We build metal carts and equipment for hospitals and sell them direct. Our customers want a push-along ultraviolet disinfector with a pulsed xenon lamp, to treat a patient room while it stands empty.

1. Volume is 150 a year. It is a premium product: safety and uptime come before price.
2. One person moves it. It passes a clear doorway of 800 mm with all that sticks out, weighs under 80 kg, and is under 1.2 m high on the move so that the operator sees over it. The lamp is then protected from knocks.
3. In use it shines from at least 1 m above the floor, so that beds don't shade the room. Its aim turns through a full circle at 20° per second, from level to 30° below.
4. The lamp flashes at 800 W or more on average. The whole draws 1,250 W from a 120 V, 15 A outlet, through at least 4 m of cord carried on board.
5. The handle takes a 200 N push or pull. The cart is pushed at 0.7 m/s over 10 mm door sills and 10° ramps, and must not fall over.
6. Flashing stops if anyone is in the room or comes in. After any stop, or when it is opened for service, stored energy is below 60 V within 1 s.
7. No powered movement presses on a finger with more than 150 N.
8. It is wiped with disinfectant after every room. Liquid that collects on it must not reach the electrics. Enclosure: IP20.
9. It carries our door sensor, 150 x 40 x 32 mm and 0.1 kg.
10. A technician changes all filters with hand tools, taking off one panel at most.
11. We can't pay for steel moulds for large pieces, and two fitters do all the assembly.

**Design reasoning**

## What the room and the corridor ask

The lamp must stand high in use and low on the move, so it has to travel. Three load cases follow.

- **Handle:** 200 N at 925 mm above the floor.
- **Raised head:** a shove near its top, 1,380 mm up. With the wheels trailing inward the cart tips at 638 x 188 / 1,380 = 87 N there, so 100 N is taken for the neck.
- **Power:** 30 J at 30 Hz is 900 W. A charger at 90% takes 1,000 W, the blower 150 W and the rest about 100 W: 1,250 W. The isolating transformer's loss, typically 5%, adds 50 W. With power factor correction (0.98) that is 1,300 / (120 x 0.98), or 11 A.

## A head that folds into the cabinet

| Choice | Taken | Alternative | Why it loses |
|---|---|---|---|
| Light | aimed head with a reflector | bare upright lamp on a lift | spreads 900 W all round at once, and the lift takes the cabinet's middle |
| Pan drive | belt to a hollow shaft | gearmotor on the axis | blocks the 40 mm bore that air and cables need |
| Pan wiring | slack coil, ±180° | slip rings | would have to carry 3 kV flash pulses; a full circle needs no endless turning |
| Tilt drive | planetary motor along the drum, with brake | worm motor, which holds by itself | at 15 N m it doesn't fit across the 103 mm drum |
| Covers | formed sheet | injection moulding | needs large steel moulds |

The tilt axis lies 1,000 mm up. The head folds 128° forward into a recess between the shoulders. The window then faces the recess floor, and the cart is about 1,060 mm high.

## Keeping a narrow cart upright

The castors stand as far out as their wheels can swivel inside the skirt. Each millimetre of trail costs wheelbase twice: the swivel moves in, and the wheel trails in from there. So the trail is only 15 mm. With all wheels trailing inward they touch at y -193 and +191.

A 12 mm steel plate of about 5.3 kg lies on the front of the platform and balances the head and columns behind. On two wheels each castor carries 65 x 9.81 / 2 = 319 N, of its 590 N.

## Frame and handle

A 6 mm steel platform carries four pillars, a 4 mm aluminium floor, and columns and posts of 20 x 80 profile. Two 12 mm stringers between the columns hold the pan joint. Covers carry none of this load.

The handle bar is 25 mm across and 375 mm long. At 200 N in its middle it sees 200 x 375 / 4 / 1,534 = 12 MPa. Its brackets are bolted to the columns; a 200 N pull loads each upper M5 bolt by 100 x 91 / 40 = 228 N. The columns' M5 foot screws take more, up to 100 x 731 / 70 = 1,044 N.

## Pan: 20° per second round a hollow shaft

The worm gearmotor gives 3.5 N m at 10 rpm. A 20:60 toothed belt makes that about 9.5 N m after losses, at 20° per second. The shaft stands upright, so the drive mainly meets friction. The worm holds the position.

The bearings are 77.5 mm apart. A 100 N shove at the head's top acts 490 mm above the upper one and loads the lower by 100 x 490 / 77.5 = 632 N and the upper by 732 N, against ratings of 9 and 11.4 kN. At its 48 mm waist, where the stowed chin lies, the shaft sees 46.6 N m / 5,620 mm³ = 8 MPa.

A pin under the large pulley throws a dog between two dowels. This lets the shaft pass a full turn and still stops it at 186° either way.

## Tilt: lifting the head without crushing a finger

The head is estimated at 5 kg with a lever of 0.14 m, so it needs 7 N m. The motor gives 15 N m at 3.4 rpm, or 20° per second. It is 135 mm long, in 152 mm between the drum's end discs. A brake holds the head with power off and slips at about 15 N m.

While folding, the motor current is limited to 5.6 N m. From 100° on, only the head's weight closes the gap: 6.4 N m / 0.067 m = 95 N at the chin. A safety edge there reverses the fold at 5 N.

## Air, cables and stored energy

Quartz passes the ultraviolet, so the window is quartz. A fan blows filtered air over the lamp. A blower draws it down through the wide right cheek, the shaft and a 32 mm hose, and out through a carbon mat behind the left louvre. A second fan cools the high-voltage box.

The harness takes the same way as the air. Its 2.5-turn coil under the shaft opens to 50 mm radius and closes to 33 mm.

A 10 kΩ resistor dumps the 6.8 µF capacitor: 0.068 s x ln(3,000 / 60) = 0.27 s, plus 0.1 s for the contactor. Stop button, head thermostat, service panel and the head's face all trigger it. So do four radar sensors and the door sensor.

The face needs a switch of its own: without one, the plug would have to be pulled before a lamp change. A magnet on the face holds a reed switch shut. The switch sits on a turned aluminium post, 56 mm long, on the head's rear panel, in series with the thermostat.

## How the pieces are made at 150 a year

| Pieces | Material | Process | What it asks of the shape |
|---|---|---|---|
| Covers, liner, skirt | ABS V0 | pressure-formed, routed | even wall, no undercuts |
| Head shell | PC-ABS V0 | pressure-formed | its undercut jaws are separate |
| Jaws, ledges, rims | PA12 | powder printed | no feather edges |
| Tabs, feet, ducts | ABS | filament printed | a broad face to stand on |
| Floor, boxes, shelves, panels | aluminium 5052 | laser-cut, many bent | pressed-in nuts |
| Drawers | steel DC01 | laser-cut, bent | open corners |
| Platform, counterweight | steel S235 | laser-cut, zinc plated | flat |
| Shaft, discs | aluminium 6061 | turned | stepped seats |
| Stringers, cheeks, tilt base | aluminium 6061 | milled | few set-ups |
| Card cases | ABS V0 | moulded | 4° draft; a small, simple tool |

Bought: castors, motors, bearings, belt, lamp, quartz, fans, blower, supplies, sensors, cord reel and connectors.

## Building and opening it

The frame goes up first, then the high-voltage box and shelves. The pan joint is built on the bench and lowered between the columns. The bonded cabinet drops over it. Card box, side covers, handle, tilt joint and head follow.

With the rear service panel off, the carbon mats draw out by their tabs. The card box slides out there too, once it is unplugged and its four screws, behind the side covers, are out. The other two filters pull off from below. The belt is tightened from the deck, but changing it means taking out the pan joint.

## Check against the brief

The wider castor base demanded below is not yet in the model: it still has the narrow one, with its present skirt, pedals and handle.

1. **Volume:** suits the processes. Price: not costed. Uptime: not shown; the lives of lamp, capacitor and belt must be worked out.
2. **Moving:** width met, 642 of 800 mm with both brake pedals turned outward. Height met, about 1,060 of 1,200 mm. Folded, the lamp faces down between the shoulders; a knock on the head's 2.5 mm shell is to be tested. Mass is estimated at 65 kg; to be weighed.
3. **Aim:** met. ±180° at 20° per second, from upright to 40° forward; the window stays above 1.05 m.
4. **Power:** lamp met, 900 W. Cord met, 5 m. The 1,250 W draw is missed by about 50 W: flashing at 28 Hz (840 W) would bring it to 1,230 W, which must be set and tested.
5. **Handle:** bar and bolts are strong enough, at 12 of 276 MPa and 1 of about 8 kN (class 8.8); how far the frame flexes is to be tested. Stability is partly missed: with wheels blocked, the cart starts to tip at about 638 x 188 / 925 = 130 N, before 200 N is reached. Before release the castors must move out until their wheels, even trailing inward, touch 200 x 925 / 638 = 290 mm from the centre of mass on every side. That costs weight, a larger skirt, shorter pedals for the doorway and a handle further back; with no margin on an estimated mass, tipping at 200 N is still to be tested.
   - Ramp: met, atan(188 / 418) = 24° against 10°, on an estimated centre of mass.
   - Sill at 0.7 m/s: a dead stop can lift the centre of mass 25 mm, and tipping needs about 40 mm. To be tested.
   - Sill from rest: missed. A 75 mm wheel needs 0.93 of its load to climb 10 mm, and the cart tips first. Sills are taken rolling. The wider base makes it stall at 200 N instead; will the buyer accept backing off for a run-up?
6. **People:** detection to be tested. Discharge met by calculation, about 0.4 s, after any stop and when the service panel or the head's face is taken off. But if the dump relay fails, the capacitor's own bleeder takes 53 s: a second relay must be added.
7. **Finger:** 95 of 150 N estimated in folding; to be tested. Missed in panning: the upright head's lower rear corners close on the shoulders with a lever that falls below 9.5 / 150 = 0.063 m, so a finger caught there can get more than 150 N. A safety edge or a wider gap must prevent this, and be tested.
8. **Liquid and IP20:** the recess's slope drains under the platform, but up to 5 mm of liquid can stand in the well round the shaft, against its seal; a drain or a raised rim must keep it off, and be tested. So must the ABS and PC-ABS, for cracking in disinfectant. IP20's ball test is met underneath: air slots of 14 mm would let a 12.5 mm ball through, so floor and skirt have twelve slots 12 mm wide. The 14 mm drain tube doesn't fit through these and has a hole of its own. The 12 mm test finger does enter the slots; that it reaches nothing live is to be shown. The head's 18 mm inlets and the intake fan have only pull-off filters before them and need grilles.
9. **Door sensor:** met; a drawer is 113.6 x 167.6 x 38.8 mm inside.
10. **Filters:** one panel at most, met. Hanging new carbon mats on their feet by reaching in from the back is to be tested.
11. **Moulds:** met; only the small card cases need a steel one. Assembly hours: not costed; whether two fitters are enough must be timed.

One weak spot can't stay: with wheels blocked inward, a push of about 14% of the weight tips the cart at the raised head. The wider base raises that to 290 / 1,380 = 21%. IEC 61010-1 asks for 20%, which is too close to trust to an estimated centre of mass, so this push must be tested too. At the 80 kg limit the neck must then bear 80 x 9.81 x 0.21 = 165 N, which puts 14 MPa on its shaft. Two others stay open. The head passes the shoulders with only 2.3 mm a side, so the cabinet must be set true; a tolerance sum must show that this is enough, or the head must be narrower. And 15 mm is a short trail for a 75 mm wheel: it swings round harder, and the order names it. It must be tried under full weight, and lengthened if it sticks.

design.py (build123d, millimetres) builds the pieces and their assembly, and ends with product, the parts list, where each made piece names the folder of its shop programs. Its other words: bodies: what moves as one, the first standing still; joins: how the copies of a body hold; joints: a tree, each at 0 in the pose drawn; holds_by: the pair that keeps a setting, or hand, or load; stops: copies that meet at the end of a range; couples: gears, screws, belts and cables; followers: pushed along until they touch; rolls: how it runs on the floor; cables: drawn only; order: each copy with the way it comes from, and how far; show: about six seconds of the product at work; comes_out: pulls right out; along: threaded on before the wire is fixed; pushed: stays until it is moved on; yearly: how many are made in a year; spec: the ratings, loads, sizes and flows of such a product; drives: what moves each axis; tools: tool points with their payload. Part 1 of 6:

FILE: design.py
import math
from bisect import bisect
from functools import cache

from build123d import *


# Axes
PAN_Y = 105
TILT_Z = 1000
NOD = 7  # the head stands this far forward of upright
LEAN_BACK, STOW = 15, 128  # ends of the tilt, from upright
PAN_RANGE = 180

# Cabinet
WALL = 3.5
SEAM_X = 170
BOND, TAPE_T = 0.2, 0.8  # the glue line of a butt joint, and the tape under a strap
SEAM_GAP = 0.8  # the side covers come off
# Each row is half a level section: z; the front's middle y; front corner x, y; flank x; rear corner x, y; the back's middle y;
# how far the front corner rounds along the front and along the flank; how far the rear corner rounds.
BODY_ROWS = [
    (40, -269, 281, -261, 284, 280, 259, 267, 54, 54, 42),
    (180, -263, 270, -251, 275, 270, 248, 256, 66, 80, 40),
    (290, -257, 256, -241, 267, 261, 239, 247, 78, 104, 38),
    (420, -254, 238, -231, 257, 250, 228, 235, 78, 124, 36),
    (560, -253, 224, -224, 243, 237, 216, 223, 72, 138, 35),
    (640, -251, 221, -219, 237, 231, 212, 219, 70, 140, 35),
    (785, -238, 216, -199, 234, 230, 212, 218, 66, 136, 35),
    (880, -212, 206, -170, 229, 226, 208, 215, 58, 124, 35),
    (960, -168, 195, -126, 213, 209, 194, 202, 50, 100, 35),
    (1020, -102, 180, -72, 192, 186, 150, 162, 44, 68, 32),
    (1050, -42, 162, -18, 171, 166, 116, 128, 40, 40, 26),
    (1066, -6, 136, 10, 142, 138, 94, 104, 36, 24, 20),
]
FLANK_Y = 52
GIRTH = (0, 150, 320, 590, 650, 850)  # mm round the waist, from the front's middle, at which front, corner, flank, rear corner and back begin and end
# Style lines, as (girth, z, how far the skin stands proud there, the width of the ramp).
BELT_LINE = [(0, 342, 0, 6), (105, 342, 0, 6), (120, 330, 2, 6), (150, 296, 2, 6), (200, 282, 2, 6), (320, 272, 2, 6), (470, 296, 2, 6), (590, 326, 2, 6), (640, 332, 0, 6), (850, 332, 0, 6)]
ARMOUR_LINE = [(0, 352, 0, 6), (95, 352, 0, 6), (112, 355, 2, 6), (165, 388, 2, 6), (230, 470, 3, 9), (320, 556, 4, 11), (470, 655, 4, 12), (545, 730, 4, 13), (600, 815, 2, 12), (640, 826, 0, 12), (850, 826, 0, 12)]
BLADE_FOOT = [(0, 556, 0, 16), (125, 556, 0, 16), (150, 560, 2, 16), (220, 604, 2, 10), (290, 720, 2, 6), (350, 850, 2, 6), (400, 925, 2, 6), (430, 938, 0, 6), (520, 950, 0, 6), (850, 950, 0, 6)]
BLADE_TOP = [(0, 770, 0, 6), (140, 770, 0, 6), (165, 780, 2, 6), (250, 842, 2, 6), (350, 912, 2, 6), (400, 944, 2, 6), (430, 954, 0, 6), (520, 966, 0, 6), (850, 966, 0, 6)]
SHOULDER_SWELL = [(0, 0), (300, 0), (400, 14), (500, 26), (590, 26), (650, 20), (700, 0), (850, 0)]
SWELL_Z = [(0, 700), (300, 820), (420, 885), (500, 900), (590, 858), (650, 845), (850, 845)]
SPINE_RAMP, SPINE_H = (4.52, 4.55), 1.5  # a band down the middle of the back: where its edge begins and ends round the skin, and how far it stands proud
PLATEAU_Z, TOE_Z = 177, 109
HEM_FRONT = [(0, PLATEAU_Z), (150, PLATEAU_Z), (212, TOE_Z), (300, TOE_Z)]  # the cabinet's lower edge seen from the front (x, z)
HEM_SIDE = [(-300, TOE_Z), (-222, TOE_Z), (20, 143), (195, 157), (236, 145), (300, 145)]  # and from the side (y, z)
HEM_ROUND = 30
COLLAR = [(0, 750), (80, 772), (SEAM_X + 5, 786)]  # the front cover's top edge (x, z)
APRON = [(-20, 150), (160, 150), (74, 290), (-20, 290)]  # sunk field over the skirt (x, z)
FIELD_DEPTH, FIELD_SLOPE = 2, 24
LOUVRE_AT, LOUVRE_RISE = (-17, 387), 21  # middle (y, z), and degrees by which the slots climb rearward
LOUVRE_FIELD = (224, 122)
LOUVRE_SLOTS, LOUVRE_PITCH, LOUVRE_SLOT = 5, 20, (212, 8)
STRAP_X, TAPE_X, STRAP_Z = (155, 185), (156, 168), (205, 655)
GUSSET = (160, 740)  # a shoulder reaches down behind the stringers (y, z)
COVER_FOOT, FOOT_COLLAR, FOOT_FLOOR, FOOT_PAD_T = (18, 30), (33, 7.5), 7, 1.6  # the collar keeps the filter mat
TAB_AT, TAB_W, TAB_PAD = (150, 75), 30, (50, 36)  # a side cover's tab, screwed down between deck and stringer, and its bonded face
TOE_Y, TOE_W, TOE_H = -218, 50, (5, 30)  # the front cover's tab, which drops over a screw head on the floor
REAR_Z = (575, 912)
SERVICE_W, SERVICE_Z, SERVICE_ROUND = 424, (146, 598), (10, 30)
SERVICE_GAP = 0.8  # it stands on rubber washers
SERVICE_SIDE_SCREWS, SERVICE_TOP_SCREW = [(180, 174), (200, 297), (200, 470)], (145, 586)  # into a side cover, and into the rear cover (x, z)
SERVICE_WAY, SERVICE_WAY_Z, SERVICE_WAY_R = 376, (188, 486), 12  # between the side covers, behind the panel: card box and high-voltage lid slide out through it
VENT_SLOTS, VENT_PITCH, VENT_SLOT, VENT_Z = 6, 19, (180, 8), 420
DISPLAY, DISPLAY_Z, DISPLAY_HOLES = (96, 56), 790, (110, 40)
STOP_AT, BREAKER_AT = (-120, 800), (120, 800)
BREAKER, ROCKER, BREAKER_PITCH = (40, 60, 45), (24, 30), 46
INTERLOCK_X, INTERLOCK_Z, REED = 115, (566, 583), (23, 14, 6)  # a bar magnet on the service panel lies alongside a reed switch on the rear cover, and gives it 5 mT along its blades
SEAT_GAP = 0.2  # flat seats on the curved back
RADAR, RADAR_Z, RADAR_X = (40, 30, 12), 620, (-60, -125)  # four presence sensors look through the covers; x of the front and the rear one
RADAR_TAPE_W = 5  # these two are taped to their covers by the rim round their antennas
RIM_BAND, RIM_Y, RIM_T, RIM_LAP, RIM_BOSS = (2, 28), (-188, 186), 3, 13, 12  # a side cover's return flange along the arch: from and to inside the edge, its ends, its sizes
RIM_LAP_Z, RIM_LAND = (816, 969), 1.5  # the bonded lap ends square, at these heights in front and behind, and its slanted edges have lands
RIM_SCREWS_AT, RIM_FIELD_SCREW = [(-160, 850), (-90, 965), (-15, 1012)], (105, 1006)  # sunk flush in a shoulder's wall (y, z)
RIM_X = SEAM_X + SEAM_GAP
RIM_SEAL_BAND, RIM_SEAL_T = (0.5, 9.5), 1.3  # the sponge is squeezed to 1
CLEAT, CLEAT_ENDS = 12, (-395, -125)  # a bar in the corner between liner and shoulder, and its ends along the slope
LEDGE_LAP, LEDGE_T, LEDGE_SCREW_AT, SEAL_H = 24, 3, (150, 135), 3  # ledges lap the liner to the front and rear covers, under a bead of sealant
LEDGE_DROP = 28  # the front one's leg ends square, so far under the recess's floor
DRAIN_Y, DRAIN, DRAIN_SPOUT, DRAIN_AT, DRAIN_END_Z = -233, (10, 14), (7, 30), (95, -208), 70  # from the recess's lowest point to under the platform: the tube, the spout's bore and length

# Skirt and recess
SKIRT_Z = (55, 190)
SKIRT_WALL = 3
LEDGE = 7
DECK_Z, KNEE_ROUND = 904, 6
SLOPE = STOW - 90
PAD_H = 6
RECESS_X = SEAM_X - WALL - BOND
PAD_FIELD_AT = 219  # its middle lies so far down the slope from the tilt axis
PAD_FIELD = [(296, 230, 28, 2), (266, 200, 18, 5)]  # two steps: width, length, corner radius, depth
WELL, WELL_HOLE, WELL_SLOPE = (250, 96), 70, 30
DECK_SHIM = (5.3, 10, 0.5)  # between liner and stringer at each deck screw
BOSS = [(14, 880), (52, 908), (190, 908), (178, 966), (128, 1018), (76, 1039), (14, 1036)]  # raised field on a shoulder's inner wall (y, z)
BOSS_H, BOSS_ROUND, BOSS_SLOPE = 7, 18, 32

# Head, upright, from the tilt axis
FACE_Y = -38
GABLE = [(0, 400), (152, 362), (164, 142)]  # the outline at the face (x, z)
CHIN_X, CHIN_Z, NAPE = 133, 62, [(14, 26), (170, 26)]
JAW = [(FACE_Y, 143), (38, 88), (150, 108)]  # lower edge of the wide part (y, z)
JAW_DROP = (45, 22)  # degrees by which its two facets fall toward the chin
SKULL = [(20, 412), (78, 348), (116, 280), (134, 170), (126, 95), (88, 15)]  # the back on the middle line (y, z)
SKULL_CROWN = 16
TEMPLE = [(147, 57, 360), (130, 107, 280), (150, 113, 240)]  # corners of the facet on each upper rear edge
JAW_LAP = (7, 1.5, 0.5)  # a jaw's lip under the shell: width, thickness and room for adhesive
HEAD_TAPER, DRAFT, HEAD_ROUND = 3, 1, 4
SHELL_T = 2.5
WINDOW, WINDOW_Z = (216, 192), 204
PANEL_T = 3
CHEEK_SCREW_X, FACE_SCREW_Z, REAR_SCREW_Z = 117, 78, (62, 80)
RODS = [(side * x, z) for x, z in ((56, 336), (130, 269)) for side in (-1, 1)]
ROD_D, ROD_L = 8, 80
CAMERA_Z = 336
FACE_SWITCH_AT, SWITCH_POST = (-30, CAMERA_Z), (16, 56)  # a reed switch on a post, its middle 17 behind that of a bar magnet on the face
BACK_Y = FACE_Y + PANEL_T + ROD_L  # the rear panel's front face
REAR_PANEL = [(125, 150), (149, 150), (146, 300), (120, 340), (0, 366)]
LEDGE_Z, LEDGE_Y = 45, 88
INLET_AT, INLET = (31, 72), (56, 18)  # in the ledge
NAPE_MAT, NAPE_MAT_T, NAPE_RIVET, RIVET_D = [(0, 99), (70, 97), (129, 91), (129, 54)], 8, (90, 72), 6  # a filter fills the nape under the inlets (x, y)
CHIN_EDGE, EDGE_LEAD_X = (80, 8), -35  # a safety edge lies flush in the chin where it closes on the pan shaft
AIR_BOX, AIR_BOX_Z, AIR_BOX_T, AIR_SLOT = (132, 18), (74, 234), 1.5, (120, 6)  # the fan feeds its opening and a slot behind each leg of the lamp
UPPER_BOSS, LOWER_BOSS, BOSS_D, BOSS_DEPTH = (85, CAMERA_Z), (130, 162), 16, 10  # bonded into the shell (x, z)
GLASS, GASKET_T = (226, 202, 3), 1.5  # the sponge is squeezed to 1
FRAME, FRAME_T, CLAMP_T = (250, 230), 5, 2
FRAME_STUDS = [(side * x, WINDOW_Z + side * z) for x, z in ((-80, 108), (0, 108), (80, 108), (119, 0)) for side in (-1, 1)]
FAN_Z, FAN_PITCH, FAN_HOLE = 127, 82.5, 88  # 92 mm fan
LAMP_Y, LAMP_Z, LAMP_GAP, LAMP_D, LAMP_HALF = 20, 209, 24, 10, 110
HOLDER_X, CLIP_T, CLIP_W, CLIP_GRIP = -101, 0.5, 8, 0.15  # the clip at the bend is the trigger's terminal
CAP, SOCKET_AT, LAMP_SOCKET, CONTACT_GRIP = (7.14, 13), 119, (16, 33, 38), 0.1  # the socket shrouds the lamp's caps
SOCKET_FOOT, LAMP_PLUG, LAMP_PIN, LAMP_PLUG_Y = 16, (11, 22), (8, 12), (36, 21)  # the lamp's leads plug into the socket's foot
WIRE_D, WIRE_PITCH, WIRE_END = 0.6, 26, 59  # the trigger wire ends 51 short of the caps
LAMP_WAY = 72  # through the reflector's wings, 18 clear of the trigger wire
MIRROR_T, MIRROR_Z = 0.8, (92, 273)
MIRROR_WING = [(70, 0), (92, -30), (106, -66)]  # facets that turn the light of the lamp's ends toward the window (x, y from the rear panel)
MIRROR_HOOD = [(0, 279), (-66, 303)]
SINK_X, SINK_Z, SINK = 130, 206, (19, 60, 60)
TRIGGER_Z, THERMOSTAT_AT = 260, (-47, 262)
TRIGGER_BUSH_AT, TRIGGER_BUSH = (-116, 246), (10, 18, 14)  # the trigger's way through the rear panel: hole, and length before and behind
JUNCTION_AT, HEAD_EARTH_AT, FACE_EARTH_AT = (85, 140), (114, 134), (138, 160)
HEAD_CABLE_HOLES = [(104, 104, 20), (EDGE_LEAD_X, CHIN_Z - 0.5, 10), (22, 322, 10), (FACE_SWITCH_AT[0], 308, 10)]  # x, z, diameter
BAFFLE_T, BAFFLE_Z, BAFFLE_SCREW_Z, BAFFLE_NOTCH = 1.5, (45, 75), 60, (60, 17)

# Tilt joint, from its axis
DRUM_D, DRUM_X, SKIN_T = 106, (-109, 67), 1.5
DISC_T, RIB_X, RIB_T = 12, -45, 10
BEARING = (60, 78, 10)  # thin section 61812
SEAT_D, JOURNAL_D, SLIDE_D = 77.98, 60.02, 59.96  # N7 in the housing, m5 on the shaft, and where parts slide on
LIP_D, COLLAR_D = 73, 65
BASE_W, BASE_Z, BASE_PILOT = 66, (-38, -26), 2
BASE_SCREW_Y, RIB_SCREW_Y = 22, 24
CHEEK_R, CHEEK_TOP, CHEEK_X = 55, 88, 128
HUB_T, HUB_D, HUB_SCREW_R = 4, 104, 46
COVER_T, DUCT_R, DUCT_WALL = 3, 47, 10
MOTOR_D, MOTOR_L, MOTOR_PCD, MOTOR_SHAFT = 42, 135, 35, (12, 25)
LIMIT_R, LIMIT_PAST, MAGNET = 46, (7, 4), (6, 3)  # back and stow switch sit so many degrees past their ends of the tilt; each trips 6 before its middle, the stow switch just before the pads touch
RING, RING_BORE, READER_H, READER_R = (80, 2), 58, 8, 43  # absolute encoder
SLIP = 0.04  # what a seat is under the bore that slides on it
LOOP = (-35, 30, -32, 24)  # the cables' slack turn in the wide cheek: front, rear, bottom, top
NECK_BLOCK, NECK_BLOCK_AT, NECK_BLOCK_HOLES, NECK_PLUG, NECK_PIN = (26, 12, 18), (29.5, 27), (-6.5, 6.5), (10, 12), (6, 6, 13)  # the harness plugs in here for tilt motor and switches; the pin's diameter, length and height

# Pan joint
STRINGER = (370, 100, 12)
UPPER_Z, LOWER_Z = 895, 820  # their top faces
SHAFT_BORE, SHAFT_PCD, SHAFT_ANGLES = 40, 50, (72, 108, 252, 288)  # a key reaches these screws past the tilt motor
LOWER_BEARING, LOWER_SEAT_D, LOWER_JOURNAL_D, LOWER_LIP_D = (55, 72, 9), 71.98, 55.02, 67  # thin section 61811, N7 and m5
PULLEY_BORE, LARGE_HUB, SMALL_HUB = 56, (76, (10, 22)), (20, (-18, -10))  # hubs: diameter, and ends from the belt's middle
DIMPLE, DRILL_POINT = (5.2, 1.6), 118  # the large pulley's set screws bear on the cones of two dimples
WAIST_D, WAIST_Z = 48, (908, 947)  # the stowed chin lies in it
SEAL_PLATE, V_RING = (61.5, 78, 1), (70, 7)  # a V-ring on the shaft runs on a plate in the well
BELT_PITCH, BELT_TEETH, BELT_W, PULLEY_TEETH = 5, 90, 15, (60, 20)  # HTD 5M
BELT_SPAN, BELT_ANGLE = 120.8, 221.5
BELT_Z = 842
MOTOR_PLATE_T = 3
KEY_HOLE, KEY_PLUG = 10, 8  # over each of its screws, in the upper stringer and, plugged, in the liner
# The pan's end stop: a pin under the large pulley throws a dog from one dowel to the other, so the shaft stops at 186 degrees either way
STOP_PIN, STOP_PIN_R = (6, 20), 40
DOG_X, DOG_SWING, DOG_T, DOG_LIFT = 66, 25, 8, 1.8
DOG_SENSED = 17  # the dog's swing over its Hall switch, which is on from before the end of the pan's range up to the stop
DOG_FINGER, DOG_TAIL, DOG_HUB, DOG_DOWEL_R = (32, 8), (28, 14), 22, 20  # length and width of finger and tail
PLENUM_D, PLENUM_H, PLENUM_WALL, PLENUM_EAR = 119, 84, 2, (69, 25)  # its ears' radius and angle
COIL_R, COIL_TURNS, COIL_PITCH, COIL_BENDS, COIL_Z = 40, 2.5, 16, (34, 24), 820  # the harness's slack: it opens to 50 and closes to 33 at the ends of the pan
BUNDLE = {"anode": (-3.6, -3.05), "cathode": (-3.6, 3.05), "head": (1.1, 0), "earth": (0.7, -4.1), "motor": (4.85, -2.6), "back limit": (4.7, 2.2), "stow limit": (1.3, 4.25)}  # 15.5 across, the flash leads outside the tightest bend
FLASH_LEAD_D = 6  # 2.5 mm2, screened
GUIDE_L, GUIDE_GRIP, GUIDE_GAP, GUIDE_FLANGE, GUIDE_SCREW_R = 31, 14.8, 0.8, (54, 2), 23.2
HOSE, SPOUT_D = (32, 38), 32.5  # the hoses stretch over their spouts

# Chassis
CASTOR_X, CASTOR_Y, CASTOR_H, WHEEL = 216, (-208, 206), 100, (75, 32)  # as far out as the wheels can swivel inside the skirt
TRAIL = 15  # short, so that the wheels stay far apart when they trail inward
PEDAL = (62, 105, 48)  # a rear castor's tread: from and to the swivel's axis, and its height; trailing, it stands out behind the skirt
PLATFORM, PLATFORM_ROUND, PILLAR_D = (500, 470, 6), 45, 22
PLATFORM_Z = CASTOR_H + PLATFORM[2]
COUNTERWEIGHT_Y, COUNTERWEIGHT_T, COUNTERWEIGHT_GAP = -95, 12, 1  # it covers the platform from the front to here, and balances head and columns midway between the wheels
COUNTERWEIGHT_SCREW_AT, COUNTERWEIGHT_DOWEL_AT, DOWEL_PLAY = (140, -165), (180, -130), 0.4
FLOOR = (480, 460, 4)
FLOOR_Z = SKIRT_Z[1] + FLOOR[2]
END_VENTS, END_VENT, SIDE_VENTS, SIDE_VENT = [(side * 56, y) for y in (-218, -202, 202, 218) for side in (-1, 1)], (50, 12), (400, 50), (36, 12)  # too narrow for a 12.5 mm ball
INTAKE_AT, GRILLE = (-10, -140), (9, 8.5, 6)  # a fan under the floor blows into the high-voltage box through slots: count, pitch, width
INTAKE_DUCT, INTAKE_WALL, INTAKE_FLANGE_T, INTAKE_FILTER, FAN_T = 112, 2, 3, (140, 5), 25  # it draws through a duct and a filter that clings under the platform
PROFILE, CORE_Y, CROSS_Y = (20, 80), 30, 20  # 20-series slotted profile
COLUMN_X, POST_Y, POST_Z = 195, -120, 490
BOX_T, BOX_Y, BOX_LIP, BOX_PLAY = 1.5, (-189, 150), 22, 0.2
BOX_X = COLUMN_X - PROFILE[0] / 2
HV_Z, HV_H, CARD_Z, CARD_H = FLOOR_Z, 150, 352, 120
HV_SCREWS_AT = [(-135, -158), (17, -88), (-168, 120), (15, 120)]
GROMMETS = {"Small": 10, "Medium": 20, "Harness": 25, "Large": 32}  # their holes
HV_PORTS = [(-150, 120, 20), (-22, 120, 20), (100, 120, 20)]  # x, height and diameter of the cable holes in the back
# Connectors in the card box's back (x, height). The lower row's cables all run down and the upper row's up, so that the pulled plugs swing clear of the box's way out
BOX_PORTS = {"charger": (-115, 36), "switched": (125, 36), "signals": (-115, 84), "mains out": (-42, 84), "mains in": (68, 84), "drives": (125, 84), "flash": (11, 36), "lamp": (11, 84)}
PORT_D, PORT_NOSE, PORT_IN, PORT_OUT = 32, (28, 14), 12, 26  # a socket's threads, and how far the pair reaches to each side of the wall
FRONT_SHELF, FRONT_SHELF_Y = (410, 220, 3), -55
AERIAL_AT = (172, -48)
SOUNDER, SOUNDER_AT, SOUNDER_HOLES = (36, 30, 18), (-12, 60), (-12, 12)
SHELF_T, SHELF_RIM, SHELF_SCREW_H = 2, 30, 20
REAR_SHELF_Z, REAR_SHELF_Y = 515, (-30, 160)
DRAWER_SHELF_Z, DRAWER_SHELF_Y, RISER_Y = 676, (25, 207), 182
DRAWER, DRAWER_X, DRAWER_Y, DRAWER_T = (116, 170, 40), 103, 226, 1.2
DRAWER_Z, DRAWER_OUT = DRAWER_SHELF_Z + SHELF_T, 120
SLEEVE_T, SLEEVE_FOOT, SLEEVE_Y = 1.5, 16, (36, DRAWER_SHELF_Y[1])
TAG = (40, 100, 24)  # the door tag, which travels in a drawer
BLOWER_AT, BLOWER_PCD, MOUNT_H = (-105, 25, 600), 110, 15
OUTLET_R, OUTLET_L, OUTLET_ANGLE = 47, (60, 82), 135  # the blower's tangential spout: where the hose begins on it, and its end
HOOD_X, HOOD_Y, HOOD_H, HOOD_WALL, HOOD_SQUEEZE = 190, (-70, 55), 114, 2, 1.5  # leads the exhaust into the left louvre's mat
HOOD_SPOUT, HOOD_POSTS, HOOD_POST_D = (478, 500), [(197, -45), (197, 38)], 12
HANDLE_D, HANDLE_AT, BRACKET_T = 25, (258, 925), 15
HANDLE_SCREW_Z, BRACKET_Y, HANDLE_HOLE = (834, 874), (219, 239.5), 13
PLUG_Z, PLUG_SEAT, PLUG_X = 112, 10.6, 50  # the reel wedges the plug's boot so far into the skirt's grommet
CORD_AT = (200, 166)  # the mains rises behind the right column, beside the boxes' way out
STANDOFF_H, BOARD_T = 8, 1.6
CONTROLLER, MOTOR_CARD, PULSE_CARD, BOARD_HOLE_IN = (60, 100), (60, 46), (90, 70), 4
SOCKET_X = (-10, -2, 6, 14, 22)  # a row of sockets on a board
PH_PITCH = 2  # JST PH
CONTROLLER_SOCKETS = [*((side * x, -side * 34) for side in (1, -1) for x in SOCKET_X), (18, 34)]
MOTOR_SOCKETS, PULSE_SOCKETS = [(x, -10) for x in SOCKET_X], [(x, 24) for x in SOCKET_X[:3]]
AERIAL_SOCKET = (26.3, -8)
CASE, CASE_X, CASE_Y = (70, 112, 40), (56, 136), 45
# Bought units: x, y, size, and the tapped holes underneath
HV_UNITS = {
    "transformer": (-85, -75, (180, 180, 90), [(0, 0)]),
    "charger": (100, -20, (140, 280, 105), [(x, y) for x in (-55, 55) for y in (-120, 120)]),
    "capacitor": (-110, 55, (100, 56, 90), [(-35, 0), (35, 0)]),
    "choke": (-22, 42, (44, 44, 50), [(0, -12), (0, 12)]),
    "dump relay": (-28, 100, (40, 34, 50), [(-12, 0), (12, 0)]),
    "bleed resistor": (-108, 104, (90, 24, 22), [(-35, 0), (35, 0)]),
}
CARD_UNITS = {
    "simmer supply": (5, -85, (100, 150, 50), [(0, -55), (0, 55)]),
    "mains filter": (125, -105, (60, 90, 40), [(0, -30), (0, 30)]),
    "contactor": (125, 50, (45, 75, 75), [(0, -25), (0, 25)]),
    "drive relay": (62, 45, (28, 56, 45), [(0, -18), (0, 18)]),
    "terminal block": (-40, 60, (70, 30, 50), [(-25, 0), (25, 0)]),
}
SHELF_UNITS = {
    "24 V supply": (-155, -105, (40, 100, 72), [(0, -30), (0, 30)]),
    "12 V supply": (-110, -105, (40, 100, 72), [(0, -30), (0, 30)]),
    "5 V supply": (-65, -105, (40, 100, 72), [(0, -30), (0, 30)]),
    "router": (95, -105, (140, 100, 32), [(-45, 0), (45, 0)]),
}
PULSE_CARDS_AT = [(-120, -120), (-120, -25)]
REEL_AT, REEL, REEL_NOSE = (0, 92), (220, 68), 114

# Fasteners
PITCH = {3: 0.5, 4: 0.7, 5: 0.8, 6: 1, 8: 1.25, 12: 1.75}
CORE = {3: 2.5, 4: 3.3, 5: 4.2, 6: 5, 8: 6.8, 12: 10.2}
CLEAR = {3: 3.4, 4: 4.5, 5: 5.5, 6: 6.6, 8: 9, 12: 13}
INSERT_D = 5  # M4 heat-set insert
DOWEL, DOWEL_DEPTH, DOG_DOWEL_DEPTH = (4, 16), (11, 9), 8
COUNTERBORE, LEAD_IN = {4: (8, 4.5), 5: (9.5, 5.5)}, 0.4
SUNK = {3: 6.8, 4: 9}  # countersinks for ISO 10642
SHORT_THREAD, SKIN_THREAD, END_THREAD, BAR_THREAD = 9, 7, 12, 17
CLINCH = {3: (4.2, 6.3, 1.5), 4: (5.4, 7.9, 2), 5: (6.4, 8.7, 2)}  # hole, body, height
LOCK_WASHER, EARTH_TAG = (5.3, 10, 0.6), (5.3, 10, 1)  # an earth tag lies between two serrated washers, DIN 6798 A
EARTH_STACK = 2 * LOCK_WASHER[2] + EARTH_TAG[2]

X, Y, Z = Vector(1, 0, 0), Vector(0, 1, 0), Vector(0, 0, 1)
UPRIGHT = (Align.CENTER, Align.CENTER, Align.MIN)
HANGING = (Align.CENTER, Align.CENTER, Align.MAX)
SIDES = (-1, 1)


def facing(point, way):
    """A place whose z points the given way: toward a screw's head, or out of a hole."""
    return Plane(point, x_dir=Y if abs(way.X) > 0.9 else X - way * way.X, z_dir=way).location


def deeper(places, by):
    return [place * Pos(0, 0, -by) for place in places]


def behind(places, thickness):
    """The same places on a wall's far face, looking the other way."""
    return [place * Pos(0, 0, -thickness) * Rot(180, 0, 0) for place in places]


def around(radius, angles):
    return [(radius * math.cos(math.radians(a)), radius * math.sin(math.radians(a))) for a in angles]


def unit_screws(units, z):
    return [facing((x + dx, y + dy, z), -Z) for x, y, _, holes in units.values() for dx, dy in holes]


def board_holes(size):
    return [(sx * (size[0] / 2 - BOARD_HOLE_IN), sy * (size[1] / 2 - BOARD_HOLE_IN)) for sx in SIDES for sy in SIDES]


# Where things sit in the chassis
CASTORS = [Pos(sx * CASTOR_X, y, CASTOR_H) * Rot(0, 0, -90 * sy) for sy, y in zip(SIDES, CASTOR_Y) for sx in SIDES]
PILLARS_AT = [(sx * CASTOR_X, y) for y in CASTOR_Y for sx in SIDES]
PILLAR_L = SKIRT_Z[1] - CASTOR_H - PLATFORM[2]
FEET_AT = [(sx * COLUMN_X, y + sy * CORE_Y) for y in (PAN_Y, POST_Y) for sx in SIDES for sy in SIDES]
SKIRT_SCREWS_AT = [(sx * 130, sy * 212) for sx in SIDES for sy in SIDES]
EARTH_AT, TOE_AT = (-120, 185), (0, TOE_Y)
FAN_HOLES = [(sx * FAN_PITCH / 2, sz * FAN_PITCH / 2) for sx in SIDES for sz in SIDES]
INTAKE = facing((*INTAKE_AT, SKIRT_Z[1] - SKIRT_WALL), -Z)
INTAKE_SCREWS_AT = [(INTAKE_AT[0] + x, INTAKE_AT[1] + y) for x, y in FAN_HOLES]
SKIRT_HOLES = [(PILLAR_D + 1, PILLARS_AT), (12, [*FEET_AT, *HV_SCREWS_AT, EARTH_AT, TOE_AT]), (25, [CORD_AT]), (CLEAR[5], SKIRT_SCREWS_AT), (CLEAR[4], INTAKE_SCREWS_AT)]
INTAKE_DUCT_Z = SKIRT_Z[1] - SKIRT_WALL - FAN_T
DUCT_SCREWS = [facing((x, y, INTAKE_DUCT_Z - INTAKE_FLANGE_T), -Z) for x, y in INTAKE_SCREWS_AT]
REEL_SCREWS = [facing((REEL_AT[0] + x, REEL_AT[1] + y, CASTOR_H), -Z) for x, y in around(80, (30, 150, 270))]
COUNTERWEIGHT_THREADS, COUNTERWEIGHT_DOWELS = ([facing((side * x, y, PLATFORM_Z), -Z) for side in SIDES] for x, y in (COUNTERWEIGHT_SCREW_AT, COUNTERWEIGHT_DOWEL_AT))
COUNTERWEIGHT_SCREWS = deeper(COUNTERWEIGHT_THREADS, -PLATFORM[2])
HV_UNIT_SCREWS = unit_screws(HV_UNITS, HV_Z)
CARD_UNIT_SCREWS = unit_screws(CARD_UNITS, CARD_Z)
PORTS = [facing((x, BOX_Y[1], CARD_Z + up), Y) for x, up in BOX_PORTS.values()]
AERIAL = Pos(*AERIAL_AT, POST_Z + FRONT_SHELF[2])
HOOD_SCREWS = [Pos(-x, y, POST_Z + FRONT_SHELF[2]) for x, y in HOOD_POSTS]
SHELF_UNIT_SCREWS = unit_screws(SHELF_UNITS, POST_Z)
LID_SCREWS_AT = [(sx * 140, y) for sx in SIDES for y in (BOX_Y[0] + 13, BOX_Y[1] - 13)]
CARD_SCREW_Z = CARD_Z + CARD_H / 2
OUTSIDE_X = COLUMN_X + PROFILE[0] / 2
CARD_BOX_SCREWS = [facing((sx * OUTSIDE_X, y, CARD_SCREW_Z), X * sx) for sx in SIDES for y in (POST_Y - CROSS_Y, PAN_Y + CROSS_Y)]
CROSS_Z = (CARD_SCREW_Z, REAR_SHELF_Z + SHELF_SCREW_H, DRAWER_SHELF_Z + SHELF_SCREW_H, LOWER_Z - STRINGER[2] / 2, UPPER_Z - STRINGER[2] / 2)
_, REAR_SHELF_SCREWS, DRAWER_SHELF_SCREWS, LOWER_SCREWS, UPPER_SCREWS = ([facing((sx * OUTSIDE_X, PAN_Y + sy * CROSS_Y, z), X * sx) for sx in SIDES for sy in SIDES] for z in CROSS_Z)
POST_SCREWS = [Pos(x, y, POST_Z + FRONT_SHELF[2]) for x, y in FEET_AT[4:]]
REAR_TOP = REAR_SHELF_Z + SHELF_T
SOUNDER_PLACE = Pos(*SOUNDER_AT, REAR_TOP)
SOUNDER_SCREWS = behind([SOUNDER_PLACE * Pos(x, 0) for x in SOUNDER_HOLES], SHELF_T)
PULSE_CARDS = [Pos(x, y, CARD_Z + STANDOFF_H) for x, y in PULSE_CARDS_AT]
CONTROLLER_PLACE = Pos(CASE_X[0], CASE_Y, REAR_SHELF_Z + STANDOFF_H)
MOTOR_CARDS = [Pos(CASE_X[1], CASE_Y + side * 27, REAR_SHELF_Z + STANDOFF_H) * Rot(0, 0, 90 + 90 * side) for side in SIDES]
PULSE_POSTS = [card * Pos(x, y) for card in PULSE_CARDS for x, y in board_holes(PULSE_CARD)]
CARD_POSTS = [CONTROLLER_PLACE * Pos(x, y) for x, y in board_holes(CONTROLLER)] + [card * Pos(x, y) for card in MOTOR_CARDS for x, y in board_holes(MOTOR_CARD)]
CASE_EAR_Y = CASE[1] / 2 + 7
CASE_SCREWS = [Pos(x + side * 20, CASE_Y + side * CASE_EAR_Y, REAR_TOP + 3) for x in CASE_X for side in SIDES]
MOUNTS = [Pos(BLOWER_AT[0] + sx * 52, BLOWER_AT[1] + y, REAR_TOP) for sx in SIDES for y in (22, 72)]
BLOWER_SCREWS = [facing((BLOWER_AT[0] + x, BLOWER_AT[1] + SHELF_T, BLOWER_AT[2] + z), Y) for x, z in around(BLOWER_PCD / 2, (90, 210, 330))]
BLOWER = facing(BLOWER_AT, -Y)
BLOWER_D, BLOWER_FAN, BLOWER_MOTOR, INLET_L = 130, 55, (84, 70), 24
OUTLET = Plane((*around(OUTLET_R, [OUTLET_ANGLE])[0], BLOWER_FAN / 2), Z, (*around(1, [OUTLET_ANGLE + 90])[0], 0)).location
BLOWER_EARTH = facing((-20, -15, -BLOWER_MOTOR[1]), -Z)
EXHAUST_AT = (-208, BLOWER_AT[1] - BLOWER_FAN / 2)
SLEEVE_W, SLEEVE_H = DRAWER[0] + 1 + 2 * SLEEVE_T, DRAWER[2] + 1 + SLEEVE_T
SLEEVE_HOLES = [(sx * (SLEEVE_W / 2 + 9), y) for sx in SIDES for y in (SLEEVE_Y[0] + 14, SLEEVE_Y[1] - 14)]
SLEEVE_SCREWS = [Pos(side * DRAWER_X + x, y, DRAWER_Z + SLEEVE_T) for side in SIDES for x, y in SLEEVE_HOLES]
CATCHES = [Pos(side * DRAWER_X, DRAWER_Y - DRAWER[1] - 8, DRAWER_Z) for side in SIDES]
CATCH_HOLES = [(-12, 0), (12, 0)]
CATCH_SCREWS = behind([catch * Pos(x, y) for catch in CATCHES for x, y in CATCH_HOLES], SHELF_T)
DRAWERS = [Pos(side * DRAWER_X, DRAWER_Y - DRAWER[1] / 2, DRAWER_Z) for side in SIDES]
PULL_SCREWS = [facing((x, DRAWER[1] / 2 - DRAWER_T, DRAWER[2] / 2), -Y) for x in (-24, 24)]
HANDLE_SCREWS = [facing((sx * COLUMN_X, BRACKET_Y[1], z), Y) for sx in SIDES for z in HANDLE_SCREW_Z]
BAR_L = 2 * COLUMN_X - BRACKET_T
BAR_SCREWS = [facing((sx * (COLUMN_X + BRACKET_T / 2), *HANDLE_AT), X * sx) for sx in SIDES]
COVER_FEET_Y = (POST_Y + CORE_Y, PAN_Y - CORE_Y)  # on a slot of post and column
SPACER_L, SPACER_TUBE = BRACKET_Y[0] - PAN_Y - PROFILE[1] / 2, (12, 3)

# In the pan joint
SHAFT_Z = (LOWER_Z - STRINGER[2] - 7, TILT_Z + BASE_Z[0] + BASE_PILOT)
CLIP_Z = LOWER_Z - STRINGER[2]
WELL_Z = UPPER_Z + DECK_SHIM[2] + WALL
DECK_SCREWS = [Pos(sx * 95, PAN_Y + sy * 22, WELL_Z) for sx in SIDES for sy in SIDES]
TAB_SCREWS = [Pos(side * TAB_AT[0], TAB_AT[1], DECK_Z) for side in SIDES]
LEDGE_SCREWS = [Pos(side * LEDGE_SCREW_AT[0], LEDGE_SCREW_AT[1], DECK_Z) for side in SIDES]
GUIDES = [Pos(0, PAN_Y, SHAFT_Z[0]) * Rot(0, 0, turn) for turn in (0, 180)]
GUIDE_SCREW = facing((GUIDE_SCREW_R, 0, -GUIDE_FLANGE[1]), -Z)
BELT_PLACE = Pos(0, PAN_Y, BELT_Z) * Rot(0, 0, BELT_ANGLE)
PAN_MOTOR_AT = Vector(0, PAN_Y) + Vector(*around(BELT_SPAN, [BELT_ANGLE])[0])
PAN_MOTOR = Pos(PAN_MOTOR_AT.X, PAN_MOTOR_AT.Y, LOWER_Z) * Rot(0, 0, 180)
PAN_MOTOR_HOLES = [(x, y) for x in (-35, 13) for y in (-15, 15)]
PAN_MOTOR_SCREWS = [PAN_MOTOR * Pos(x, y, MOTOR_PLATE_T) for x, y in PAN_MOTOR_HOLES]
PLATE_SCREWS = [Pos(x, y, LOWER_Z + MOTOR_PLATE_T) for x, y in ((-133, 70), (-133, 100), (-80, 100))]
KEY_PLUGS = [Pos(p.position.X, p.position.Y, WELL_Z if abs(p.position.X) < WELL[0] / 2 else DECK_Z) for p in PLATE_SCREWS]
PLENUM_HOLES = around(PLENUM_EAR[0], (PLENUM_EAR[1], PLENUM_EAR[1] + 180))
PLENUM_SCREWS = [facing((x, PAN_Y + y, CLIP_Z - 4), -Z) for x, y in PLENUM_HOLES]
DOG = Pos(DOG_X, PAN_Y, LOWER_Z)
DOG_DOWELS = [DOG * Rot(0, 0, side * DOG_SWING) * Pos(DOG_DOWEL_R, side * (DOG_TAIL[1] + DOWEL[0]) / 2) for side in SIDES]
DOG_MAGNET = facing((DOG_TAIL[0], 0, 0), -Z)
PAN_SWITCH = DOG * Rot(0, 0, DOG_SENSED) * Pos(DOG_TAIL[0], 0, 1)  # it tells the two ends of the pan apart
STOP_PIN_PLACE = Pos(-STOP_PIN_R, PAN_Y, LOWER_Z + 2)
READER_HOLES = [(READER_R + 1, y) for y in (-9, 9)]
PAN_READER = facing((0, PAN_Y, UPPER_Z - STRINGER[2]), -Z)
PAN_READER_SCREWS = [PAN_READER * Pos(x, y, READER_H) for x, y in READER_HOLES]

# In the tilt joint and the head, from the tilt axis
NECK = Pos(0, PAN_Y, TILT_Z)
HEAD = NECK * Rot(NOD, 0, 0)
DISC_D = DRUM_D - 2 * SKIN_T
BASE_X = (DRUM_X[0] + DISC_T, DRUM_X[1] - DISC_T)
BASE_MID = sum(BASE_Z) / 2
SHAFT_SCREWS = [Pos(x, y, BASE_Z[1] - COUNTERBORE[4][1]) for x, y in around(SHAFT_PCD / 2, SHAFT_ANGLES)]
NECK_EARTH = Pos(31, -24, BASE_Z[1])
DISC_SEAT = DISC_T - COUNTERBORE[5][1]
DISC_SCREWS = [facing((x + side * DISC_SEAT, sy * BASE_SCREW_Y, BASE_MID), X * side) for x, side in zip(BASE_X, SIDES) for sy in SIDES]
DISC_DOWELS = [facing((x, 0, BASE_MID - 1), X * side) for x, side in zip(BASE_X, SIDES)]
RIB_SCREWS = [facing((RIB_X, sy * RIB_SCREW_Y, BASE_Z[0]), -Z) for sy in SIDES]
NECK_BLOCK_PLACE = Pos(*NECK_BLOCK_AT, BASE_Z[1])
NECK_BLOCK_SCREWS = behind([NECK_BLOCK_PLACE * Pos(x, 0) for x in NECK_BLOCK_HOLES], BASE_Z[1] - BASE_Z[0])
NECK_PORT = facing((-NECK_BLOCK[0] / 2, 0, NECK_PIN[2]), -X)
SKIN_SCREWS = [facing((x, sy * DRUM_D / 2, 0), Y * sy) for x in (DRUM_X[0] + DISC_T / 2, RIB_X, DRUM_X[1] - DISC_T / 2) for sy in SIDES]
MOTOR_HOLES = around(MOTOR_PCD / 2, (45, 135, 225, 315))
TILT_MOTOR = facing((BASE_X[0], 0, 0), -X)
MOTOR_SCREWS = [TILT_MOTOR * Pos(x, y, DISC_T / 2) for x, y in MOTOR_HOLES]
HUB_SCREWS = [facing((-CHEEK_X, y, z), -X) for y, z in around(HUB_SCREW_R, (30, 90, 150, 210, 270, 330))]
COVER_SCREWS = [facing((CHEEK_X, y, z), X) for y, z in (*around((CHEEK_R + DUCT_R) / 2, (190, 270, 350)), (FACE_Y + PANEL_T + 5, 58), (BACK_Y - 5, 50))]
LIMITS = [facing((DRUM_X[1], y, z), X) for y, z in around(LIMIT_R, [90 + side * ((STOW + LEAN_BACK) / 2 + past) for side, past in zip(SIDES, LIMIT_PAST)])]
MAGNET_PLACE = facing((DRUM_X[1] + 1, *around(LIMIT_R, [90 - (STOW - LEAN_BACK) / 2])[0]), -X)
DUCT_X = DRUM_X[1] + 1 + BEARING[2] + 3  # the floor of the wide cheek's hollow
TILT_READER = Plane((DUCT_X, 0, 0), Z, X).location
TILT_READER_SCREWS = [TILT_READER * Pos(x, y, READER_H) for x, y in READER_HOLES]
FACE_SCREWS = [facing((x, FACE_Y, z), -Y) for x, z in (*RODS, *((side * CHEEK_SCREW_X, FACE_SCREW_Z) for side in SIDES))]
BACK = BACK_Y + PANEL_T
CHEEK_SCREWS = [facing((side * CHEEK_SCREW_X, BACK, z), Y) for side in SIDES for z in REAR_SCREW_Z]
HOLDER_HOLES, SINK_HOLES, JUNCTION_HOLES, TRIGGER_HOLES, THERMOSTAT_HOLES = (-11, 11), (-20, 20), (-14, 14), (-18, 18), (-12, 12)
FITTING_SCREWS = [facing((x, BACK, z), Y) for x, z in (*RODS, (0, CAMERA_Z), FACE_SWITCH_AT, *((x, LAMP_Z + dz) for x in (HOLDER_X, SOCKET_AT) for dz in HOLDER_HOLES), *((side * (SINK_X + 4), SINK_Z + dz) for side in SIDES for dz in SINK_HOLES))]
BAFFLE_SCREWS = [facing((x, BACK, BAFFLE_SCREW_Z), Y) for x in (-85, 45)]
FAN_SCREWS = [facing((x, BACK_Y - MIRROR_T, FAN_Z + z), -Y) for x, z in FAN_HOLES]
MIRROR_SCREWS = [facing((x, BACK_Y - MIRROR_T, z), -Y) for x, z in (*((x, TRIGGER_Z) for x in TRIGGER_HOLES), *((THERMOSTAT_AT[0] + x, THERMOSTAT_AT[1]) for x in THERMOSTAT_HOLES))]
FAN_Y = BACK + AIR_BOX[1] + AIR_BOX_T
NAPE_RIVETS = [facing((side * NAPE_RIVET[0], NAPE_RIVET[1], LEDGE_Z - PANEL_T - NAPE_MAT_T), -Z) for side in SIDES]
FACE_EARTH = facing((FACE_EARTH_AT[0], FACE_Y + PANEL_T, FACE_EARTH_AT[1]), Y)

JUNCTION_SCREWS = [facing((JUNCTION_AT[0], BACK_Y, JUNCTION_AT[1] + z), -Y) for z in JUNCTION_HOLES]
CLIP_Y, CONTACT_Y = (LAMP_Y + d / 2 + CLIP_T for d in (LAMP_D, CAP[0]))
CLIP_SCREWS = [facing((HOLDER_X, CLIP_Y, LAMP_Z), -Y)]
HEAD_EARTH = facing((HEAD_EARTH_AT[0], BACK_Y, HEAD_EARTH_AT[1]), -Y)
SHAFT_END = TILT_MOTOR * Pos(0, 0, MOTOR_SHAFT[1])
BOSS_SCREWS, SHELL_SCREWS = ([facing((side * x, BACK_Y, z), -Y) for side in SIDES] for x, z in (UPPER_BOSS, LOWER_BOSS))
STUDS = [facing((x, FACE_Y, z), Y) for x, z in FRAME_STUDS]


def smooth(table, at):
    """The values at a place, on curves through the table's rows that never overshoot them."""
    k = min(max(bisect([row[0] for row in table], at) - 1, 0), len(table) - 2)
    a, b = table[k], table[k + 1]
    h = b[0] - a[0]
    t = (at - a[0]) / h

    def slope(j, i):
        rates = [(q[i] - p[i]) / (q[0] - p[0]) for p, q in zip(table[max(j - 1, 0):j + 1], table[max(j - 1, 0) + 1:j + 2])]
        p, q = rates[0], rates[-1]
        return 2 * p * q / (p + q) if p * q > 0 else 0

    return [(1 + 2 * t) * (1 - t) ** 2 * a[i] + t * t * (3 - 2 * t) * b[i] + h * t * (1 - t) * ((1 - t) * slope(k, i) - t * slope(k + 1, i)) for i in range(1, len(a))]


def girth(u):
    k = min(max(int(u), 0), 4)
    return GIRTH[k] + (u - k) * (GIRTH[k + 1] - GIRTH[k])


def spine(u):
    return SPINE_H * min(max((u - SPINE_RAMP[0]) / (SPINE_RAMP[1] - SPINE_RAMP[0]), 0), 1)


def skin(u, z, proud=0):
    """A point on the cabinet's right half. u runs 0 to 5: front, front corner, flank, rear corner, back."""
    front, x1, y1, x2, x3, y3, back, across, along, rear = smooth(BODY_ROWS, z)
    p0, p1, p2, p3, p4 = complex(0, front), complex(x1, y1), complex(x2, FLANK_Y), complex(x3, y3), complex(0, back)
    a, b, c, d = (p + (q - p) / abs(q - p) * run for p, q, run in ((p1, p0, across), (p1, p2, along), (p3, p2, rear), (p3, p4, rear)))
    k = min(max(int(u), 0), 4)
    start, bend, end = ((p0, (p0 + a) / 2, a), (a, p1, b), (b, p2, c), (c, p3, d), (d, (d + p4) / 2, p4))[k]
    t = u - k
    way = (1 - t) * (bend - start) + t * (end - bend)
    over = z - smooth(SWELL_Z, girth(u))[0]
    fall = math.hypot(over / (240 if over < 0 else 170), 0.07)
    swell = smooth(SHOULDER_SWELL, girth(u))[0] * (math.hypot(1.07 - fall, 0.1) + 1.07 - fall) / 2
    out = -1j * way / abs(way)
    p = (1 - t) ** 2 * start + 2 * t * (1 - t) * bend + t * t * end + out * (proud + spine(u)) + out.real * swell
    return Vector(p.real, p.imag, z)


def level(z, proud=0):
    return lambda u: (z, proud)


def step(table, rising):
    """The two style lines at the foot and the head of a step; the skin stands proud above it if it is rising, else below."""

    def line(side):
        def at(u):
            (z, proud, ramp), ahead, behind = (smooth(table, girth(u) + d) for d in (0, 12, -12))
            return z + side * ramp / 2 * math.hypot(1, (ahead[0] - behind[0]) / 24), proud * ((side > 0) == rising)

        return at

    return [line(-1), line(1)]


RUNS = (0, 1, 2, 3, 4, *SPINE_RAMP, 5)


def net(lines, counts, columns=(12, 12, 16, 8, 3, 2, 3)):
    """The skin between style lines as bands of sections, each section runs of (point, way outward). counts: the steps in each band."""

    def point(band, u, f, less=0):
        (z0, p0), (z1, p1) = lines[band](u), lines[band + 1](u)
        return skin(u, z0 + (z1 - z0) * f, p0 + (p1 - p0) * f - less)

    def normal(band, u, f):
        here, onward, upward = (point(band, v, g, spine(v)) for v, g in ((u, f), (u + 1e-3, f), (u, f + 1e-3)))
        return (onward - here).cross(upward - here).normalized()

    @cache
    def node(band, row, u):
        if row == counts[band] and band + 1 < len(counts):
            return node(band + 1, 0, u)
        f = row / counts[band]
        out = normal(band, u, f)
        if row == 0 and band > 0:
            below = normal(band - 1, u, 1)
            out = (out + below) / (1 + out.dot(below))
        if u in (0, 5):
            out = Vector(0, out.Y, out.Z) * (out.dot(out) / (out.Y ** 2 + out.Z ** 2))
        if (band, row) in ((0, 0), (len(counts) - 1, counts[-1])):
            out = Vector(out.X, out.Y, normal(band, 2.5, f).Z)  # the end sections stay level
        here = point(band, u, f)
        return Vector(0 if u in (0, 5) else here.X, here.Y, here.Z), out

    return [[[[node(band, row, round(a + (b - a) * j / n, 6)) for j in range(n + 1)] for a, b, n in zip(RUNS, RUNS[1:], columns)] for row in range(count + 1)] for band, count in enumerate(counts)]


def lofted(bands, inset):
    """The right half of a body, lofted band by band through the sections of a net, inset below its skin."""

    def runs(section):
        return [Edge.make_spline([p - out * inset for p, out in run], parameters=list(range(len(run)))) for run in section]

    faces = [face for band in bands for face in Shell.make_loft([Wire(runs(section)) for section in band]).faces()]
    rim = [edge for face in faces for edge in face.edges() if all(abs((edge @ t).X) < 1e-4 for t in (0, 0.5, 1))]
    for end in (runs(bands[0][0]), runs(bands[-1][-1])):
        rim.append(Edge.make_line(end[-1] @ 1, end[0] @ 0))
        faces.append(Face(Wire([*end, rim[-1]])))
    return Solid(Shell([*faces, Face(Wire(rim))])).fix()


@cache
def cabinet_net():
    lines = [level(80), *step(BELT_LINE, False), *step(ARMOUR_LINE, True), *step(BLADE_FOOT, False), *step(BLADE_TOP, True), level(1062)]
    return net(lines, (5, 1, 10, 1, 12, 1, 5, 1, 12))


@cache
def cabinet(inset):
    return lofted(cabinet_net(), inset)


def find_on_skin(before, z, low, high):
    """The skin's point and way outward at z where before(u, point) ends, for u between low and high."""
    for _ in range(30):
        u = (low + high) / 2
        low, high = (u, high) if before(u, skin(u, z)) else (low, u)
    here = skin(u, z)
    return here, (skin(u + 1e-3, z) - here).cross(skin(u, z + 0.1) - here).normalized()


def on_skin(x, z, low, high):
    return find_on_skin(lambda u, point: (point.X < x) == (u < 2.5), z, low, high)


def back_plane(x, z):
    """A plane that touches the cabinet's back at x and z, and faces outward."""
    here, out = on_skin(abs(x), z, 3.2, 5)
    side = math.copysign(1, x)
    out = Vector(side * out.X if x else 0, out.Y, out.Z)
    return Plane((x, here.Y, z), Vector(0, 0, 1).cross(out), out)


def rounded_outline(corners, radius, keep=()):
    """A face through corners, rounded except at those listed in keep."""
    with BuildSketch() as outline:
        with BuildLine():
            Polyline(*corners, close=True)
        make_face()
        fillet([v for v in outline.vertices() if all(math.dist((v.X, v.Y), corners[k]) > 0.01 for k in keep)], radius)
    return outline.sketch


def prism(plane, shape, start, end):
    with BuildPart() as solid:
        with BuildSketch(plane.offset(start)):
            add(shape)
        extrude(amount=end - start)
    return solid.part


def dish(plane, shape, depth, inset=0, above=6, slope=FIELD_SLOPE):
    """A hollow with sloping walls, its rim on the plane; with inset, the same hollow seen from behind a wall of that thickness."""
    with BuildPart() as solid:
        for height in (above, -depth - inset):
            with BuildSketch(plane.offset(height)):
                add(shape)
                offset(amount=height / math.tan(math.radians(slope)) + inset / math.sin(math.radians(slope)) + 1e-3)
        loft(ruled=True)
    return solid.part


def under_side_hem():
    return rounded_outline([*HEM_SIDE, (300, 0), (-300, 0)], HEM_ROUND, keep=(0, -3, -2, -1))


def under_front_hem():
    half = HEM_FRONT[1:]
    return rounded_outline([*((-x, z) for x, z in half[::-1]), *half, (300, 0), (-300, 0)], HEM_ROUND, keep=(0, -3, -2, -1))


LOUVRE_PLANE = Plane((253, *LOUVRE_AT), (0.04, 1, 0), (1, -0.04, 0.11))
APRON_PLANE = Plane((0, -274, 0), (1, 0.05, 0), (0.05, -1, 0.06))


def louvre_field(margin=0):
    long, high = (size / 2 - margin for size in LOUVRE_FIELD)
    rise = long * math.tan(math.radians(LOUVRE_RISE))
    return rounded_outline([(-long, -high - rise), (long, rise - high), (long, rise + high), (-long, high - rise)], 19)


def louvre_slots():
    with BuildSketch() as slots:
        with Locations(LOUVRE_AT), GridLocations(0, LOUVRE_PITCH, 1, LOUVRE_SLOTS):
            SlotOverall(*LOUVRE_SLOT, rotation=LOUVRE_RISE)
    return slots.sketch


def service_way():
    with BuildSketch() as way:
        with Locations((0, sum(SERVICE_WAY_Z) / 2)):
            RectangleRounded(SERVICE_WAY, SERVICE_WAY_Z[1] - SERVICE_WAY_Z[0], SERVICE_WAY_R)
    return way.sketch


@cache
def side_body(inset):
    """The cabinet's flank with its sunk louvre field."""
    with BuildPart() as body:
        add(cabinet(inset))
        add(dish(LOUVRE_PLANE, louvre_field(), 8, inset).cut(cabinet(inset + FIELD_DEPTH)), mode=Mode.SUBTRACT)
    return body.part


@cache
def make_right_cover():
    with BuildPart() as cover:
        add(side_body(0))
        split(bisect_by=Plane.YZ.offset(SEAM_X + SEAM_GAP))
        add(side_body(WALL), mode=Mode.SUBTRACT)
        add(prism(Plane.YZ, under_side_hem(), 0, 300), mode=Mode.SUBTRACT)
        add(prism(Plane.XZ, under_front_hem(), 200, 300), mode=Mode.SUBTRACT)
        add(prism(Plane.YZ, louvre_slots(), 200, 300), mode=Mode.SUBTRACT)
        add(prism(Plane.XZ, service_way(), -300, -170), mode=Mode.SUBTRACT)
        with Locations(*(back_plane(x, z) for x, z in SERVICE_SIDE_SCREWS)):
            Cylinder(INSERT_D / 2, 12, mode=Mode.SUBTRACT)
        with Locations(*(facing((COLUMN_X, 212, z), Y) for z in HANDLE_SCREW_Z)):
            Cylinder(HANDLE_HOLE / 2, 40, mode=Mode.SUBTRACT)
    return cover.part


def make_left_cover():
    with BuildPart() as cover:
        add(make_right_cover())
        mirror(about=Plane.YZ, mode=Mode.REPLACE)
    return cover.part


@cache
def foot_seat(y):
    """Where a cover's foot, in line with the middle louvre, meets its pad, and the way outward there."""
    z = LOUVRE_AT[1] + (y - LOUVRE_AT[0]) * math.tan(math.radians(LOUVRE_RISE))
    here, out = find_on_skin(lambda u, point: point.Y < y, z, 1, 3)
    return here - X * ((FIELD_DEPTH + WALL + FOOT_PAD_T) / out.X), out


def foot_end(y):
    seat, out = foot_seat(y)
    return Plane((0, 0, seat.X - OUTSIDE_X), Y, (math.hypot(out.Y, out.Z), 0, out.X))


def cover_foot(y):
    """It is bonded to a side cover and screwed to the frame; its bore guides screw and key from the louvre on."""
    (base, top), long = COVER_FOOT, foot_end(y).origin.Z
    with BuildPart() as foot:
        Cone(base / 2, FOOT_COLLAR[0] / 2, long - FOOT_COLLAR[1], align=UPRIGHT)
        with Locations((0, 0, long - FOOT_COLLAR[1])):
            Cylinder(top / 2, FOOT_COLLAR[1] + 4, align=UPRIGHT)
        with Locations((0, 0, long + 4)):
            CounterBoreHole(CLEAR[4] / 2, COUNTERBORE[4][0] / 2, long + 4 - FOOT_FLOOR)
        split(bisect_by=foot_end(y), keep=Keep.BOTTOM)
    return foot.part
